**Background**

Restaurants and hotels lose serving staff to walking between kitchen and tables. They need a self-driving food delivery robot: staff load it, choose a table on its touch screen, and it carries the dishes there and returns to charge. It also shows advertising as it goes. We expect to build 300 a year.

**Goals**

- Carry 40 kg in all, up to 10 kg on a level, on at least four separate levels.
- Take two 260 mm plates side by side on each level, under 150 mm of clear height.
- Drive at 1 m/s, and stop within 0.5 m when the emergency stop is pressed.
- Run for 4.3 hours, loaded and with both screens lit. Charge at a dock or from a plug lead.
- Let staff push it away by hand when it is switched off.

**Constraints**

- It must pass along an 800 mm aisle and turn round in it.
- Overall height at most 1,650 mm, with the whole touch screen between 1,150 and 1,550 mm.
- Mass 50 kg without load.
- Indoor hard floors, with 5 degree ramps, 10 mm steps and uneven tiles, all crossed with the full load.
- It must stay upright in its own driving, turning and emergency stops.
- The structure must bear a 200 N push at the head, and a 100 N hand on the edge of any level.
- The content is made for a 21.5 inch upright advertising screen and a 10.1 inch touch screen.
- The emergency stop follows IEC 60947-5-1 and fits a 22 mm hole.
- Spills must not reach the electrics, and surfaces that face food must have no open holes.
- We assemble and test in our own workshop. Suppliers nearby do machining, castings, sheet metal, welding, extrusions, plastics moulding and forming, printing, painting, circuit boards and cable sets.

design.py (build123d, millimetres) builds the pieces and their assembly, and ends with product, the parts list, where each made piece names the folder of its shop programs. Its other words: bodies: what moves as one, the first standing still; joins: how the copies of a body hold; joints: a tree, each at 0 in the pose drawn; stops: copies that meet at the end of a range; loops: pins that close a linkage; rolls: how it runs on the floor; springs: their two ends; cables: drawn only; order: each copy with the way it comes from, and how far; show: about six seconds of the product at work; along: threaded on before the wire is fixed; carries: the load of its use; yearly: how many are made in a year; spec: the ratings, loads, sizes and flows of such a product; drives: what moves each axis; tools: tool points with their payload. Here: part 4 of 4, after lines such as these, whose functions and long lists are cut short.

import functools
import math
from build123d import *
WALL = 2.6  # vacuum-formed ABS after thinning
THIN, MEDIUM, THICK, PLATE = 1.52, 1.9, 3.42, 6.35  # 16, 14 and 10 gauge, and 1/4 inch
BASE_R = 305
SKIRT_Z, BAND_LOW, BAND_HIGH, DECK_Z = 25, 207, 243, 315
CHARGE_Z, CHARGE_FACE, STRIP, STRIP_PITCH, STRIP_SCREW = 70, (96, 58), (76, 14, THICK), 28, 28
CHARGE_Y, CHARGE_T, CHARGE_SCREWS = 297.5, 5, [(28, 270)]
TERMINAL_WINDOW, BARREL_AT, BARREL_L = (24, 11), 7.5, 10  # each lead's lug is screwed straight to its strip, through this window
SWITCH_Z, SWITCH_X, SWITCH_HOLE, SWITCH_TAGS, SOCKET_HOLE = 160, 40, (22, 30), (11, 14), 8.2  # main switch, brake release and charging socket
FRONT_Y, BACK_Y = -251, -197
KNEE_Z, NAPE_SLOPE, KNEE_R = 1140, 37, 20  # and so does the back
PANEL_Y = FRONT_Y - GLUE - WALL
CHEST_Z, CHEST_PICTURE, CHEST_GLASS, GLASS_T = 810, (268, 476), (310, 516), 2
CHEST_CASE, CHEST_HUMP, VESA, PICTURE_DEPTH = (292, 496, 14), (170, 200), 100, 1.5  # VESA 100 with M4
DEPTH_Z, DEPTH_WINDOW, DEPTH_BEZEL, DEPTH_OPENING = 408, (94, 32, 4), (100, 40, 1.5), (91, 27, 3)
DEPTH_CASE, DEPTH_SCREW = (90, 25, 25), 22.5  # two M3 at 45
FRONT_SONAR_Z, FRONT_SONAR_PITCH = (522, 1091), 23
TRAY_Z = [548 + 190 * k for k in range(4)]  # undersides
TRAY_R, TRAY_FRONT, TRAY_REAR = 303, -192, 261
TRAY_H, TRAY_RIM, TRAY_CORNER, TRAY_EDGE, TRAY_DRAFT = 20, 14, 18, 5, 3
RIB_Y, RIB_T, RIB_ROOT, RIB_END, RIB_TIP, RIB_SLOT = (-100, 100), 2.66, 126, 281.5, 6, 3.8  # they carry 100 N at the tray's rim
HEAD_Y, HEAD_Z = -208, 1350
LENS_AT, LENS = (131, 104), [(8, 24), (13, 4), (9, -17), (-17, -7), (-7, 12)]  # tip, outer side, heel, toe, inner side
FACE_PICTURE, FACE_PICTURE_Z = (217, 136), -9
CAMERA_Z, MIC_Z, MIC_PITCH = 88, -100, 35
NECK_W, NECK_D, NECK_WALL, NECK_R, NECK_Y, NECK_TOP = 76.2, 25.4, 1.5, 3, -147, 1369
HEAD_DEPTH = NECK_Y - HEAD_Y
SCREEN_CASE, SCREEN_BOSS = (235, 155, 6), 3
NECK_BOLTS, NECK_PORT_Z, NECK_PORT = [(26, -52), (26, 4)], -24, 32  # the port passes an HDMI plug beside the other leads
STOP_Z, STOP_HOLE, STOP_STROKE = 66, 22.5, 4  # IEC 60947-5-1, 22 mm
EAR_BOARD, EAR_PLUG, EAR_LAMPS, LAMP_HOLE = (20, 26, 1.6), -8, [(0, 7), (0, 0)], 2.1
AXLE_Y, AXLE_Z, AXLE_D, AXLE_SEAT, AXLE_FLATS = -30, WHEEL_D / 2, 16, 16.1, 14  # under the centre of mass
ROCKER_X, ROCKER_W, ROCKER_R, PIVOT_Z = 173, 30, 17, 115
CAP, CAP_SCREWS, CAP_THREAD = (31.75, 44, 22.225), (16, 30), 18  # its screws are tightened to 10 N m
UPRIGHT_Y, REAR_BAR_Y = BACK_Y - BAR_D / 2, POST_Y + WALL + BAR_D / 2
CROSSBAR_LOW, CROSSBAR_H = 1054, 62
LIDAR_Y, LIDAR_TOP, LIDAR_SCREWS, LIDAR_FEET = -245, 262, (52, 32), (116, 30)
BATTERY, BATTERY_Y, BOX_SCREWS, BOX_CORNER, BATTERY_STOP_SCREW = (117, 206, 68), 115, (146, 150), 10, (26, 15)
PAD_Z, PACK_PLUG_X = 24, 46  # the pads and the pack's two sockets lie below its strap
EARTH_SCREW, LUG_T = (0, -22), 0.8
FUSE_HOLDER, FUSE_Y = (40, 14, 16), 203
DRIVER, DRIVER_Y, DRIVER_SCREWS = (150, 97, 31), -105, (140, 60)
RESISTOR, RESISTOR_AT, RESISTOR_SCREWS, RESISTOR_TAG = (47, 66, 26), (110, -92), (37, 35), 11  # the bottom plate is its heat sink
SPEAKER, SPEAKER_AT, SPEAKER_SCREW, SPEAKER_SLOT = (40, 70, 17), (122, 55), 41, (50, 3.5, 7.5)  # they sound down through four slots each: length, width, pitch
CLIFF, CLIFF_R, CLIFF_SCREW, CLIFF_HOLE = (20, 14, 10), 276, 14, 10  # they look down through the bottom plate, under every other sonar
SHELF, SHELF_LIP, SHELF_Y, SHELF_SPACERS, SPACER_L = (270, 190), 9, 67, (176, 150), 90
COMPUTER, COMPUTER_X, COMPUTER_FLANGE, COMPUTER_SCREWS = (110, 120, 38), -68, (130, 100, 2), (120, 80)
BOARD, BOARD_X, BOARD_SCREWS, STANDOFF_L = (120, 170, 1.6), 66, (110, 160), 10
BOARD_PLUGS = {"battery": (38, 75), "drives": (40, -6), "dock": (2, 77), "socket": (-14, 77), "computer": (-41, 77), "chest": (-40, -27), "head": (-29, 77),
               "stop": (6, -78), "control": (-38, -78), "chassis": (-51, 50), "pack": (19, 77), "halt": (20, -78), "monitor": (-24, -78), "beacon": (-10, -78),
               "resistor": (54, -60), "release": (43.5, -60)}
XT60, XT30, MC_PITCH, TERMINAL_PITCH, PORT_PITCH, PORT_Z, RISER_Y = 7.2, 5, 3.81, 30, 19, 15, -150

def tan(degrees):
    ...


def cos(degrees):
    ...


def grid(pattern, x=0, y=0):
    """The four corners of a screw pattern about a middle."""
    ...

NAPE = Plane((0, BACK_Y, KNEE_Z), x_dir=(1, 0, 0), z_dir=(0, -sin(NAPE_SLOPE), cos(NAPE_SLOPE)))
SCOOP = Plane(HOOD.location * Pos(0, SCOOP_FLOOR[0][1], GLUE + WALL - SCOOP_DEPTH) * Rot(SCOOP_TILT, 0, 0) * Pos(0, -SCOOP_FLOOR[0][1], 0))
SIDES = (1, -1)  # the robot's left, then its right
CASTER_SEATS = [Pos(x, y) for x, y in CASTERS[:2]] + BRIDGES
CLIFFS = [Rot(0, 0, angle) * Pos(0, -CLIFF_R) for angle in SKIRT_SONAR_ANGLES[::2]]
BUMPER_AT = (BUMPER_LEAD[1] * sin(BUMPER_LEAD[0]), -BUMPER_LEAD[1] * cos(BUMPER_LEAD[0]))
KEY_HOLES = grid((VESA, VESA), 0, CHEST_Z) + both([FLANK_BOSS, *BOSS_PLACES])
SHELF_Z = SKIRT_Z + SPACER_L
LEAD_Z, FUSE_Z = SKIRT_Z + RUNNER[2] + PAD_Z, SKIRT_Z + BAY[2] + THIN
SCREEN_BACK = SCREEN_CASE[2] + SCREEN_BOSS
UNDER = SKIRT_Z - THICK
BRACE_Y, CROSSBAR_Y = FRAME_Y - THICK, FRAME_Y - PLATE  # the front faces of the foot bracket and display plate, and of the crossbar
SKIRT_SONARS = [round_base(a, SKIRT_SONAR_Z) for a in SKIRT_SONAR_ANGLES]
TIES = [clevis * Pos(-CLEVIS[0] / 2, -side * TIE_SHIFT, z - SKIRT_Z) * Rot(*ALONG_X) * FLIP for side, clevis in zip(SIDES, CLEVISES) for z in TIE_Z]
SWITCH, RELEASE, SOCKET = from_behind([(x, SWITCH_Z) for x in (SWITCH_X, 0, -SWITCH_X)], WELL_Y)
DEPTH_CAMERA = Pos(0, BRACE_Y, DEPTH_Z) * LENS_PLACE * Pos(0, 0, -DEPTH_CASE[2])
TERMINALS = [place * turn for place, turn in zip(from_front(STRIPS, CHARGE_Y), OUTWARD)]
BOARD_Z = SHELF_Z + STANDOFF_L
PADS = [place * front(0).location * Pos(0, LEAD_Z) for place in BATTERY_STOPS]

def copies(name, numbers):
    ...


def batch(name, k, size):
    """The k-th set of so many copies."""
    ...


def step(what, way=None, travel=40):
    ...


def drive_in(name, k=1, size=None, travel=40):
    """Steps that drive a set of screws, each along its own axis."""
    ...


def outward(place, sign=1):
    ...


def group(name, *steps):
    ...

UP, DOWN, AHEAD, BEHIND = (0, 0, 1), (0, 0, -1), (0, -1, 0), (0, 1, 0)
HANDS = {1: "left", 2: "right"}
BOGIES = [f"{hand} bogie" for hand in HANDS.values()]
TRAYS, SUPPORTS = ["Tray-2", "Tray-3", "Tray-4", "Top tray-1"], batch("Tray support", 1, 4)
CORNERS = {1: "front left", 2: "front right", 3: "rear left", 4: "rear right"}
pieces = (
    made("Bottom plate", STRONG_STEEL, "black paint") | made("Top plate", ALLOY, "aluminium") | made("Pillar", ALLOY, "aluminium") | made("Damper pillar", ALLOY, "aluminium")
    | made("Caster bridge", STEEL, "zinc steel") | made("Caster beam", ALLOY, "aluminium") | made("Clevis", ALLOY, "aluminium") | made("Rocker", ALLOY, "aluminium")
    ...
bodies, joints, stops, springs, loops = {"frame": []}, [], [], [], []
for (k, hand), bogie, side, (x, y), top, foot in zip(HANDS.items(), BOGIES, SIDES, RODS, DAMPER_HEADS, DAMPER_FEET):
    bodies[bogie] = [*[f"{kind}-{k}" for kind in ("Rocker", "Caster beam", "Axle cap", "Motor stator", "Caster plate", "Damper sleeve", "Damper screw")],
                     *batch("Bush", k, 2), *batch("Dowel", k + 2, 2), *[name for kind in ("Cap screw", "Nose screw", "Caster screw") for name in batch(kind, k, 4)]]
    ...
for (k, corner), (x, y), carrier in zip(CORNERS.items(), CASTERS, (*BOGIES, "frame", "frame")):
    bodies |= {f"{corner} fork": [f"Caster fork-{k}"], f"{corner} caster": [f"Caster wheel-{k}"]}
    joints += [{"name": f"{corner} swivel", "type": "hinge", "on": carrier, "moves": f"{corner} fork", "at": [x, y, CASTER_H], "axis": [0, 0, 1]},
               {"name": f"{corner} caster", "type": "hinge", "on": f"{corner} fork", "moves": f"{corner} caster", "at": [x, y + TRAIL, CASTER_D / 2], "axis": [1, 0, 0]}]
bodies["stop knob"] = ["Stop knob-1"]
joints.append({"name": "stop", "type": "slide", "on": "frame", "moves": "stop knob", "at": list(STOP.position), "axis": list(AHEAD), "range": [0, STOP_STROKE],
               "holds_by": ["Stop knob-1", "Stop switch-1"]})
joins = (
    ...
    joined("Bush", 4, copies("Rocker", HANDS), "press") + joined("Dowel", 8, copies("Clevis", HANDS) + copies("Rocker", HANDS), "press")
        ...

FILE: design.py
    + [["Main switch-1", "Switch well-1", "snap"], ["Release switch-1", "Switch well-1", "snap"], ["Bumper-1", "Bottom plate-1", "glue"],
       ["Camera bezel-1", "Front panel-1", "snap"], ["Neck trim-1", "Neck-1", "glue"], ["Front panel-1", "Column shell-1", "glue"], ["Neck collar-1", "Front panel-1", "glue"],
       ["Chest bezel-1", "Chest display-1", "glue"], ["Chest glass-1", "Chest bezel-1", "glue"], ["Face seal-1", "Face-1", "glue"],
       ["Neck-1", "Neck bracket-1", "weld"],  # a MIG fillet on three sides
       ["Neck plug-1", "Neck-1", "press"], ["Neck grommet-1", "Head frame-1", "press"], ["Head screen-1", "Face-1", "glue"],
       ["Head camera-1", "Face-1", "glue"], ["Microphone strip-1", "Face-1", "glue"]]
)


def fit_caster(k):
    across = Plane(CASTER_SEATS[k - 1]).y_dir * 60
    return [step([f"Caster plate-{k}", f"Caster fork-{k}", f"Caster wheel-{k}"], DOWN, 100),
            *[{"put": batch("Caster screw", k, 4)[first::2], "path": [[0, 0, -13], list(across * way)]} for first, way in enumerate(SIDES)]]


order = [step("Bottom plate-1")]
for k, side in zip(HANDS, SIDES):
    order += [group(f"caster {k + 2}", step(f"Caster bridge-{k}"), step(batch("Caster nut", k, 4), UP), *fit_caster(k + 2)),
              step(f"@caster {k + 2}", UP, 110), *drive_in("Bridge screw", k, 4), step(batch("Bridge nut", k, 4), UP),
              step(f"Guide rod-{k}", UP), *drive_in("Rod screw", k, 1), *[step(name, UP, 160) for name in (f"Spring cup-{k + 2}", f"Droop stop-{k}")],
              group(f"rocker {k}", step(f"Rocker-{k}"), step(batch("Dowel", k + 2, 2), UP), step(f"Bush-{2 * k - 1}", (1, 0, 0)), step(f"Bush-{2 * k}", (-1, 0, 0)),
                    step([f"Damper body-{k}", f"Damper rod-{k}", *copies("Damper sleeve", (k, k + 2))], (side, 0, 0)), step(f"Damper screw-{k}", (side, 0, 0)),
                    step([f"Motor stator-{k}", f"Motor rotor-{k}", f"Tyre-{k}"], DOWN, 120), step(f"Axle cap-{k}", DOWN), *drive_in("Cap screw", k, 4)),
              group(f"caster {k}", step(f"Caster beam-{k}"), *fit_caster(k)),
              group(f"bogie {k}", step(f"Clevis-{k}"), step(batch("Dowel", k, 2), DOWN), step(f"@rocker {k}", UP, 120), step(f"Pivot pin-{k}", (-side, 0, 0), 70),
                    step(f"Pin clip-{k}", UP), *drive_in("Pin set screw", k, 1), step(f"@caster {k}", UP, 110), *drive_in("Nose screw", k, 4))]
order += [
    # Each bogie is lowered over its guide rod, until its clevis stands on its dowels
    *[step(f"@bogie {k}", UP, 180) for k in HANDS], *drive_in("Clevis screw"),
    *[step(copies(name, HANDS), UP, 90) for name in ("Bump stop", "Spring", "Spring cup", "Preload nut")],
    step(["Servo driver-1", "Earth lug-1", "Brake resistor-1", *batch("Speaker", 1, 2), *batch("Cliff sensor", 1, 3), *batch("Battery runner", 1, 2)], UP, 120),
    *[turn for name in ("Driver screw", "Earth screw", "Resistor screw", "Speaker screw", "Cliff screw") for turn in drive_in(name)], step("Bumper-1", DOWN),
    *[group(f"battery stop {k}", step(f"Battery stop-{k}"), step(f"Battery pad-{k}", outward(place))) for k, place in enumerate(PADS, 1)],
    group("battery box", step("Battery box-1"), step(copies("Battery runner", range(3, 7)), DOWN, 80)),
    step("@battery box", UP, 100), *drive_in("Battery screw", 1, 4), step("@battery stop 2", UP, 100), *drive_in("Battery screw", 4, 2), step("Battery fuse-1", UP),

    step(batch("Shelf spacer", 1, 4), UP, 100), *drive_in("Spacer screw"),
    group("shelf", step("Electronics shelf-1"), step(batch("Standoff", 1, 4) + batch("Shelf nut", 1, 4), DOWN)), step("@shelf", UP, 100), *drive_in("Shelf screw"),
    step("Navigation computer-1", UP), *drive_in("Computer screw"), step("Power board-1", UP), *drive_in("Board screw"),
    step([name for kind in ("Pivot pillar", "Pillar", "Damper pillar") for name in copies(kind, HANDS)], UP, 240), *drive_in("Pillar foot screw"),
    step("Damper screw-3", (-1, 0, 0)), step("Damper screw-4", (1, 0, 0)),
    # The pivot pillars' foot screws stay finger-tight until their ties are drawn up
    *[move for k in range(1, len(TIES) + 1) for move in (step(f"Tie spacer-{k}", BEHIND), *drive_in("Tie screw", k, 1))],
    # The battery slides in from the rear, as it does in service
    group("battery", step("Battery-1"), step("Battery strap-1", UP)), step("@battery", BEHIND, 300), step("@battery stop 1", BEHIND, 130), *drive_in("Battery screw", 3, 2),
    group("contacts", step("Charging bracket-1"), step([*batch("Charging strip", 1, 2), "Dock receiver-1"], BEHIND), *drive_in("Strip screw"),
          step(batch("Strip lug", 1, 2), AHEAD), *drive_in("Terminal screw")), step("@contacts", UP), *drive_in("Charging screw"),
    group("skirt", step("Skirt-1"), step(batch("Skirt lug", 1, 5), DOWN), step(["Door tab-1", "Door tab-3"], DOWN, 70), step(["Door tab-2", "Door tab-4"], UP, 70),
          *[step(f"Skirt {part}-{k}", outward(place, sign)) for k, place in enumerate(SKIRT_SONARS, 1) for part, sign in (("sleeve", 1), ("sonar", -1))]),
    step("@skirt", UP, 300), *drive_in("Skirt screw"),
    group("frame", step("Top plate-1"), step(batch("Trunk grommet", 1, 2), UP), step(["Upright-1", "Upright-2", "Rear bar-1"], UP), *drive_in("Bar bolt"),
          group("lidar", step("Lidar-1"), step("Lidar bracket-1", UP), *drive_in("Lidar screw")), step("@lidar", DOWN), *drive_in("Lidar bracket screw"),
          step(["Foot bracket-1", "Crossbar-1", "Display plate-1"], AHEAD, 90), step(batch("Cable clip", 1, 4), BEHIND), *drive_in("Frame screw"), *drive_in("Foot screw"),
          group("camera", step("Camera bracket-1"), step("Depth camera-1", outward(DEPTH_CAMERA)), *drive_in("Camera screw")),
          step("@camera", AHEAD), *drive_in("Camera bracket screw")),
    step("@frame", UP, 120), *drive_in("Pillar top screw"),
    group("deck", step("Deck ring-1"), step("Lidar band-1", DOWN), step([*batch("Deck stud", 1, 4), "Cover seal-1"], UP)), step("@deck", UP, 1000),
    step("Post seal-1", UP, 870),
    # The trunk is pulled through the neck and tied down while the column is still open
    group("neck", step("Neck bracket-1"), step("Neck-1", UP), step("Neck plug-1", UP), step("Neck trim-1", DOWN)), step("@neck", BEHIND, 100), *drive_in("Neck bracket screw"),
    group("back", step("Back cover-1"), step(batch("Cover limiter", 1, 8), BEHIND)), step("@back", BEHIND, 150), *drive_in("Cover screw"), *drive_in("Nape screw"),
    step("Nape cap-1", outward(NAPE.location, -1)), *drive_in("Nape cap screw"), step(batch("Deck washer", 1, 4), UP), *drive_in("Deck screw"),
    group("post", step("Post cover-1"), step(batch("Shell limiter", 1, 8), AHEAD)), step("@post", AHEAD),
    # The front cover goes on over the neck, and the display in its window: both are screwed through the key holes, which are then plugged
    group("front", step("Column shell-1"), step("Front panel-1", AHEAD, 200), step(batch("Panel boss", 1, 2) + batch("Short boss", 1, 2) + batch("Flank boss", 1, 2), BEHIND),
          step(batch("Front sleeve", 1, 2), AHEAD), step(batch("Front sonar", 1, 2), BEHIND), step("Neck collar-1", tuple(SCOOP.z_dir))),
    {"put": ["@front"], "path": [[0, 0, 200], [0, -260, 0]]}, *drive_in("Panel screw"), step("Camera bezel-1", AHEAD),
    group("chest", step("Chest display-1"), step("Chest bezel-1", AHEAD), step("Chest glass-1", AHEAD)), step("@chest", AHEAD, 60), *drive_in("Display screw"),
    step(batch("Cover plug", 1, 6), BEHIND, 20),
]
for k, tray in enumerate(TRAYS, 1):  # each tray is screwed to its support on the bench, and the two slide in from the side
    order += [group(f"support {k}", step(f"Tray support-{k}"), step(batch("Tray rib", k, 2), DOWN), {"put": batch("Stay nut", k, 2), "path": [[0, -10, 0], [0, 0, -40]]},
                    step(tray, UP), step(batch("Tray block", k, 4), DOWN), *drive_in("Tray screw", k, 4)),
              step(f"@support {k}", (1, 0, 0), 620), *drive_in("Support screw", k, 2), *drive_in("Stay screw", k, 2)]
order += [
    step(copies("Cover plug", range(7, len(KEY_HOLES) + 1)), BEHIND, 20), step("Post back-1", BEHIND), *drive_in("Post screw"),
    # The open shell is bolted to the neck; the face is plugged in on its leads' loops, and screwed through the shell's key holes
    group("head frame", step("Head frame-1"), step([*batch("Clinch nut", 1, 4), "Neck grommet-1"], AHEAD, 60)),
    group("head shell", step("Head shell-1"), step([*batch("Shell limiter", 3, 4), "Stop switch-1", "Stop knob-1"], BEHIND), step("Stop nut-1", AHEAD, 70)),
    step("@head shell", AHEAD, 100), step("@head frame", AHEAD, 100), step(batch("Neck sleeve", 1, 4), BEHIND), *drive_in("Neck bolt"),
    group("face", step("Face-1"), step([*batch("Ear lens", 1, 2), "Face seal-1"], BEHIND),
          step(["Ear board-1", "Ear board-2", "Head screen-1", "Head camera-1", "Microphone strip-1"], BEHIND), step("Tablet board-1", BEHIND), *drive_in("Tablet screw")),
    step("@face", AHEAD, 60), *drive_in("Screen screw"), step(batch("Head plug", 1, 4), BEHIND, 20),
    group("door", step("Service door-1"), step("Switch well-1", AHEAD), step(["Main switch-1", "Release switch-1", "Charging socket-1"], BEHIND), step("Socket nut-1", AHEAD)),
    step("@door", BEHIND, 170), *drive_in("Door screw"),
    {"put": ["Tray-1"], "path": [[0, 0, 10], [620, 0, 0]]},
]


def cable(d, colour, *way, start="frame"):
    """A cable along straight runs, with each corner rounded to four diameters."""
    points = [Vector(p.position if isinstance(p, Location) else p) for p in way]
    runs = [(b - a).normalized() for a, b in zip(points, points[1:])]
    marks = [(points[0], runs[0])]
    for corner, before, after in zip(points[1:], runs, runs[1:]):
        reach = 4 * d * tan(before.get_angle(after) / 2)
        marks += [(corner - before * reach, before), (corner + after * reach, after)]
    marks.append((points[-1], runs[-1]))
    return {"d": d, "finish": f"{colour} rubber",
            "through": [["frame" if k else start, [round(v, 2) for v in at], [round(v, 4) for v in run]] for k, (at, run) in enumerate(marks)]}


def plug(name, z, shift=0, rear=0):
    """Out of a socket of the power board, up to that height."""
    x, y = BOARD_X + BOARD_PLUGS[name][0] + shift, SHELF_Y + BOARD_PLUGS[name][1] + rear
    return [(x, y, BOARD_Z + BOARD[2]), (x, y, z)]


def port(k, way=-1, shift=0):
    """Out of the computer's k-th socket, at its front or rear."""
    x, z = COMPUTER_X + PORT_PITCH * k + shift, SHELF_Z + THIN + PORT_Z
    return [(x, SHELF_Y + way * (COMPUTER[1] / 2 + reach), z) for reach in (-2, 45)]


def terminal(k, shift=0, reach=20):
    """Into the driver's k-th terminal."""
    return [(TERMINAL_PITCH * (k - 1.5) + shift, DRIVER_Y + DRIVER[1] / 2 + out, SKIRT_Z + 11) for out in (reach, 0)]


def trunk(x, top):
    """Up beside a front pillar, in the lidar's blind sector, then through the top plate and behind the column's frame."""
    return [(x, RISER_Y, 185), (x, RISER_Y, 280), (x, UPRIGHT_Y, 280), (x, UPRIGHT_Y, top)]


def neck_way(x, depth):
    """Through the bracket's slot, out into the nape's cap and under the trim, up the neck and through its port into the head."""
    knee, foot = (KNEE_Z + (y - BACK_Y) * tan(NAPE_SLOPE) + over / cos(NAPE_SLOPE) for y, over in ((UPRIGHT_Y, 6), (NECK_Y + NECK_D - 7, -4)))
    return [(x, UPRIGHT_Y, CROSSBAR_LOW - 15), (x, UPRIGHT_Y, knee), (x, NECK_Y + NECK_D - 7, foot), (x, NECK_Y + NECK_D - 7, HEAD_Z + NECK_PORT_Z), head(x, NECK_PORT_Z, depth)]


def head(x, z, depth=14.5):
    return (x, HEAD_Y + depth, HEAD_Z + z)


def tablet(x, depth, side, socket):
    """Up the neck, round a service loop at that depth and on that side, and into the tablet board's lower socket."""
    low, high, wide = FACE_PICTURE_Z - 26, FACE_PICTURE_Z + 45, 44 * side
    return [*neck_way(x, depth), *[head(*at, depth) for at in ((x, high), (wide, high), (wide, low), (socket, low))], head(socket, low, SCREEN_BACK + 8)]


# Rails. 25.9 V (29.4 V full) from the battery, through its 30 A fuse, the main switch and the power board's 25 A fuse, on 4 mm2 leads. All fuses are 32 V blades that break 1000 A.
#   Drive rail: 25.9 V, 20 A peak, through the board's 30 A relay to the servo driver. A second relay charges it through 22 ohm first, and the board reads it back.
#   12 V A, 3 A converter on the board: navigation computer (10 W, with its sensors 15 W) and tablet board (5 W, with screen, camera and ears 10 W).
#   12 V B, 3 A converter on the board: chest display (18 W) and its amplifier (12 W while it speaks). One 5 A fuse feeds both converters.
#   5 V from the board: its controller and the dock receiver. 5 V from the computer: lidar and depth camera (USB), sonars and cliff sensors (RS485), bumper (a switch input).
#   5 V from the tablet board: head screen, camera, microphones.
#   Ground: tied from the power board to the bottom plate at one point, by a screw of its own.
#   Charging: 29.4 V, 4.5 A from the strips or the socket, through a diode each (the strips are dead off the dock), a 7.5 A fuse and a lead of its own
#   to the battery's side of the main switch. Switched off, the robot is dead and charges in 4.5 hours; switched on, with its screens dark, in 5.
#   Plugs: two sockets of the board are alike only where their pins are alike (three of 12 V, two of RS485), so no lead fits a socket that it could harm.
# The board's controller works the relays, reads strips, socket, drive rail, stop loop and dock receiver, and shares an RS485 line with the computer and the
#   battery's gauge (charge, current, temperature). It drops the relays if the computer is silent for 0.2 s. A charger in the socket holds the drive relay off by itself.
# Left and right hub motor, with Hall sensors and encoder: one channel of the servo driver each, one cable through the axle. They brake and hold electrically.
#   The driver speeds up at 0.5 m/s2 and brakes at 1.2 at most. Over floor that the depth camera hasn't seen it keeps to 0.2 m/s, and cliff sensors and bumper stop it in 29 mm.
# Brake resistor: with both relays off, the motors brake into its 1.5 ohm through the driver's diodes and the release switch: 32 W and 45 N at 1 m/s, and 20 A for
#   milliseconds as the driver's link empties. Released, the robot is pushed with 11 N, and the switch's second pole holds the drive relays off.
# Servo driver: CAN from the computer. Speakers: the chest display's amplifier. Ear boards: 12 V outputs of the tablet board.
#   There is no fan: the base breathes through the door and the wheels' holes, and the display's 18 W warm the closed column's 0.7 m2 of wall by 7 K.
# Stop button: one contact is wired through to the driver's quick-stop input (1.2 m/s2, 0.42 m from 1 m/s), with no computer between. The other feeds
#   the relays' coils, which cut the drive rail 0.9 s later. After its release the controller waits for a new command before it closes them.
LEAD_Y, FUSED_Z, SOCKETS_Z = BATTERY_Y + BATTERY[1] / 2 + 6, FUSE_Z + FUSE_HOLDER[2] / 2, FACE_PICTURE_Z + 30
HUMP_Y, HUMP_LOW, HUMP_TOP, SONAR_Y = BRACE_Y - 8, CHEST_Z - CHEST_HUMP[1] / 2, CHEST_Z + CHEST_HUMP[1] / 2, PANEL_Y + 15
PLUS_X, MINUS_X, DROP_Y = PACK_PLUG_X - XT60 / 2, PACK_PLUG_X + XT60 / 2, CHARGE_Y - 30
TAG, TAG_REACH = Pos(*RESISTOR_AT, SKIRT_Z + RESISTOR[2] / 2), RESISTOR[1] / 2 + RESISTOR_TAG
cables = [
    cable(4, "red", (PLUS_X, LEAD_Y, LEAD_Z), (PLUS_X, LEAD_Y + 20, LEAD_Z), (PLUS_X, LEAD_Y + 20, FUSED_Z), (PLUS_X, FUSE_Y, FUSED_Z), (FUSE_HOLDER[0] / 2, FUSE_Y, FUSED_Z)),
    cable(4, "black", *plug("battery", 150, -XT60 / 2), (100, 185, 150), (MINUS_X, LEAD_Y + 22, 135), (MINUS_X, LEAD_Y + 22, LEAD_Z), (MINUS_X, LEAD_Y, LEAD_Z)),
    cable(4, "red", *[(x, FUSE_Y - 3, FUSED_Z) for x in (-FUSE_HOLDER[0] / 2, -40)], (-40, FUSE_Y - 3, 148), *plug("pack", 148)[::-1]),  # charging
    # The leads to the door have a loop each, so that it can be opened before they are unplugged
    cable(4, "red", *[(x, FUSE_Y + 3, FUSED_Z) for x in (-FUSE_HOLDER[0] / 2, -100)], (-100, FUSE_Y + 3, SWITCH_Z - 7), SWITCH * Pos(0, -7, -72), SWITCH * Pos(0, -7, -28)),
    cable(4, "red", *plug("battery", SWITCH_Z + 7, XT60 / 2), (170, 160, SWITCH_Z + 7), (150, 215, SWITCH_Z + 7), SWITCH * Pos(0, 7, -72), SWITCH * Pos(0, 7, -28)),
    cable(4, "black", *plug("socket", SWITCH_Z), (52, 185, SWITCH_Z), (-120, 185, SWITCH_Z), (-120, 223, SWITCH_Z), SOCKET * Pos(0, 0, -65), SOCKET * Pos(0, 0, -13)),
    *[cable(2.5, colour, *plug("release", z, rear=MC_PITCH * (1.5 - k)), (170, 150, z), (120, 222, z),
            *[RELEASE * Pos(x, up, -60 + y / 2) for up in (z - SWITCH_Z, y)], RELEASE * Pos(x, y, -28))
      for k, (colour, z, (x, y)) in enumerate(zip(("red", "red", "yellow", "yellow"), (203, 207, 211, 215), sorted(grid(SWITCH_TAGS), key=lambda tag: (tag[0], -tag[1]))))],
    *[cable(3, "red", *plug("resistor", z, rear=-way * XT30 / 2), TAG * Pos(0, way * (TAG_REACH - 2), z - TAG.position.Z), TAG * Pos(0, way * (TAG_REACH - 2)))
      for way, z in ((1, 150), (-1, 156))],
    *[cable(4, colour, *plug("drives", z, shift), (96 + shift, terminal(2)[0][1], z), (15 + shift, terminal(2)[0][1], z), *terminal(2, shift))
      for colour, shift, z in (("red", XT60 / 2, 165), ("black", -XT60 / 2, 171))],
    *[cable(6, "black", (side * (ROCKER_X - CAP[0] / 2 - 3), AXLE_Y, AXLE_Z), (side * 122, AXLE_Y, AXLE_Z), (side * 84, terminal(0, 0, 28)[0][1], SKIRT_Z + 11),
            *terminal(1.5 + 1.5 * side, 0, 28), start=bogie) for side, bogie in zip(SIDES, BOGIES)],
    cable(4, "grey", *port(2), *terminal(1, -4)),  # CAN
    cable(3, "yellow", *plug("halt", 150), (-10, terminal(1)[0][1], 150), *terminal(1, 5)),  # quick stop
    cable(2.5, "green", *plug("chassis", 158), *[Pos(*EARTH_SCREW) * Pos(0, -out, z) for out, z in ((26, 158), (26, SKIRT_Z + 2), (12.5, SKIRT_Z + 2))]),  # ground
    cable(4, "black", *plug("computer", 172), (-30, 172, 172), *port(2, 1)[::-1]),
    cable(4, "grey", *plug("control", 182), (-49, 172, 182), *port(1, 1)[::-1]),  # RS485
    cable(3, "grey", *plug("monitor", 190), (-PACK_PLUG_X, LEAD_Y + 20, 190), (-PACK_PLUG_X, LEAD_Y + 20, LEAD_Z), (-PACK_PLUG_X, LEAD_Y, LEAD_Z)),  # the battery's gauge
    cable(3, "grey", *plug("beacon", 178), (-20, 235, 178), (-20, 235, 122), (0, DROP_Y - 8, 100), (0, DROP_Y, CHARGE_Z), (0, CHARGE_Y - CHARGE_T, CHARGE_Z)),
    *[cable(3, colour, *plug("dock", 141, side * XT30 / 2), (side * BARREL_AT, 232, 141), (side * BARREL_AT, DROP_Y, 115),
            lug * Pos(BARREL_AT, 0, CHARGE_Y - DROP_Y), lug * Pos(BARREL_AT, 0, BARREL_L))
      for colour, side, lug in zip(("red", "black"), SIDES, TERMINALS)],
    cable(4, "black", *port(1, shift=3), (-46, RISER_Y, 185), (0, RISER_Y, LIDAR_TOP - 11), (0, LIDAR_Y + 35, LIDAR_TOP - 11)),
    cable(4, "black", *port(1, shift=-3), *trunk(-56, DEPTH_Z + 3), DEPTH_CAMERA * Pos(-66, 0, 12), DEPTH_CAMERA * Pos(-DEPTH_CASE[0] / 2, 0, 12)),
    cable(3, "grey", *port(0, shift=3), *trunk(-63, 470), (-55, SONAR_Y, 470), (-55, SONAR_Y, FRONT_SONAR_Z[0]), (-10, SONAR_Y, FRONT_SONAR_Z[0])),
    cable(3, "grey", *port(0, shift=-3), *trunk(-70, 920), (-54, HUMP_Y, 960), (-54, HUMP_Y, 1065), (-54, SONAR_Y, FRONT_SONAR_Z[1]), (-10, SONAR_Y, FRONT_SONAR_Z[1])),
    cable(3, "grey", *port(-2), (-150, -75, 185), (-262, -125, 185), SKIRT_SONARS[0] * Pos(-40, 0, -15), SKIRT_SONARS[0] * Pos(-10, 0, -15)),
    *[cable(3, "grey", sonar * Pos(0, -4, -15), sonar * Pos(0, -30, -15), cliff * Pos(0, 0, SKIRT_Z + 35), cliff * Pos(0, 0, SKIRT_Z + CLIFF[2]))
      for sonar, cliff in zip(SKIRT_SONARS[::2], CLIFFS)],
    cable(2.5, "black", (*BUMPER_AT, UNDER), (*BUMPER_AT, 185), (-240, 150, 185), *port(-2, 1)[::-1]),
    *[cable(3, "grey", a * Pos(10, 0, -15), a * Pos((BASE_R - 15) * tan(13.5), 0, -15), b * Pos(-10, 0, -15)) for a, b in zip(SKIRT_SONARS, SKIRT_SONARS[1:])],
    cable(4, "black", *plug("chest", 185), *trunk(56, 600), (56, HUMP_Y, 660), (56, HUMP_Y, HUMP_LOW)),
    *[cable(3, "black", *[(side * (SPEAKER_AT[0] + 16), SPEAKER_AT[1] - 25, z) for z in (SKIRT_Z + SPEAKER[2], 215)], (side * 50, RISER_Y, 215), *trunk(side * 50, 600)[1:],
            (side * 50, HUMP_Y, 660), (side * 50, HUMP_Y, HUMP_LOW)) for side in SIDES],  # speakers
    cable(4, "blue", *port(-1), *trunk(-77, 960), *tablet(-7.2, 34, -1, -10)),  # Ethernet
    cable(4, "black", (-2.4, HUMP_Y, HUMP_TOP), (-2.4, HUMP_Y, 950), (-2.4, UPRIGHT_Y, 1000), *tablet(-2.4, 39, -1, 2)[1:]),  # HDMI
    cable(4, "black", *plug("head", 198), *trunk(64, 940), *tablet(2.4, 44, 1, 11)),
    cable(3, "yellow", *plug("stop", 185), *trunk(72, 950), *neck_way(7.2, 51), head(7.2, -5, 51), head(7.2, 15, HEAD_DEPTH - 25),
          head(0, STOP_Z - 24, HEAD_DEPTH - 25), head(0, STOP_Z - 9.5, HEAD_DEPTH - 25)),
    cable(1, "orange", head(-22, FACE_PICTURE_Z), head(-47, FACE_PICTURE_Z), head(-47, FACE_PICTURE_Z, SCREEN_CASE[2])),  # flat, to the screen
    cable(2, "black", head(0, SOCKETS_Z, 15), head(0, CAMERA_Z, 15), head(0, CAMERA_Z, 6)),
    cable(3, "black", head(0, SOCKETS_Z - 60, 15.5), head(0, MIC_Z, 15.5), head(0, MIC_Z, 3)),  # USB
    *[cable(2, "white", head(side * 20, SOCKETS_Z), head(side * 20, 60), head(side * LENS_AT[0], LENS_AT[1] + EAR_PLUG), head(side * LENS_AT[0], LENS_AT[1] + EAR_PLUG, EAR_BOARD[2]))
      for side in SIDES],
]

product = {
    "name": "Restaurant delivery robot",
    "yearly": 300,
    "pieces": pieces, "bodies": bodies, "joins": joins, "joints": joints, "stops": stops, "loops": loops, "springs": springs, "cables": cables, "order": order,
    "drives": [{"joint": f"{hand} wheel", "by": [f"Motor stator-{k}", f"Motor rotor-{k}"], "rated": 6, "peak": 15, "speed": 700, "brake": False} for k, hand in HANDS.items()],
    "rolls": {"along": list(AHEAD), "wheels": [[f"{hand} wheel", f"Tyre-{k}"] for k, hand in HANDS.items()] + [[f"{corner} caster", f"Caster wheel-{k}"] for k, corner in CORNERS.items()]},
    "tools": [{"on": tray, "at": [0, 35, z + WALL], "payload_kg": 10} for tray, z in zip(TRAYS, TRAY_Z)],
    "carries": [{"on": [tray], "newtons": 100} for tray in TRAYS],
    "show": [{"light": True, "seconds": 0.5}, {"move": {"roll": 700}, "seconds": 2.5},
             {"move": {f"{corner} swivel": 180 for corner in CORNERS.values()}, "seconds": 1}, {"move": {"roll": 0}, "seconds": 2.5}],
    "spec": {"size": [2 * BASE_R, 2 * BASE_R, 1500], "grams": 50000, "volts": 25.9, "watts": 80, "run_hours": 4.3,
             "loads": [{"on": "Neck-1", "newtons": 200, "way": list(BEHIND), "at": [0, NECK_Y, HEAD_Z]},  # a push at the head, and a hand that leans on a tray's side or rear corner
                       {"on": "Tray rib-2", "newtons": 100, "way": list(DOWN), "at": [RIB_END - TRAY_RIM, RIB_Y[1], TRAY_Z[0]]},
                       {"on": "Tray-2", "newtons": 100, "way": list(DOWN), "at": [160, TRAY_REAR - TRAY_RIM, TRAY_Z[0] + TRAY_H]}]},
}
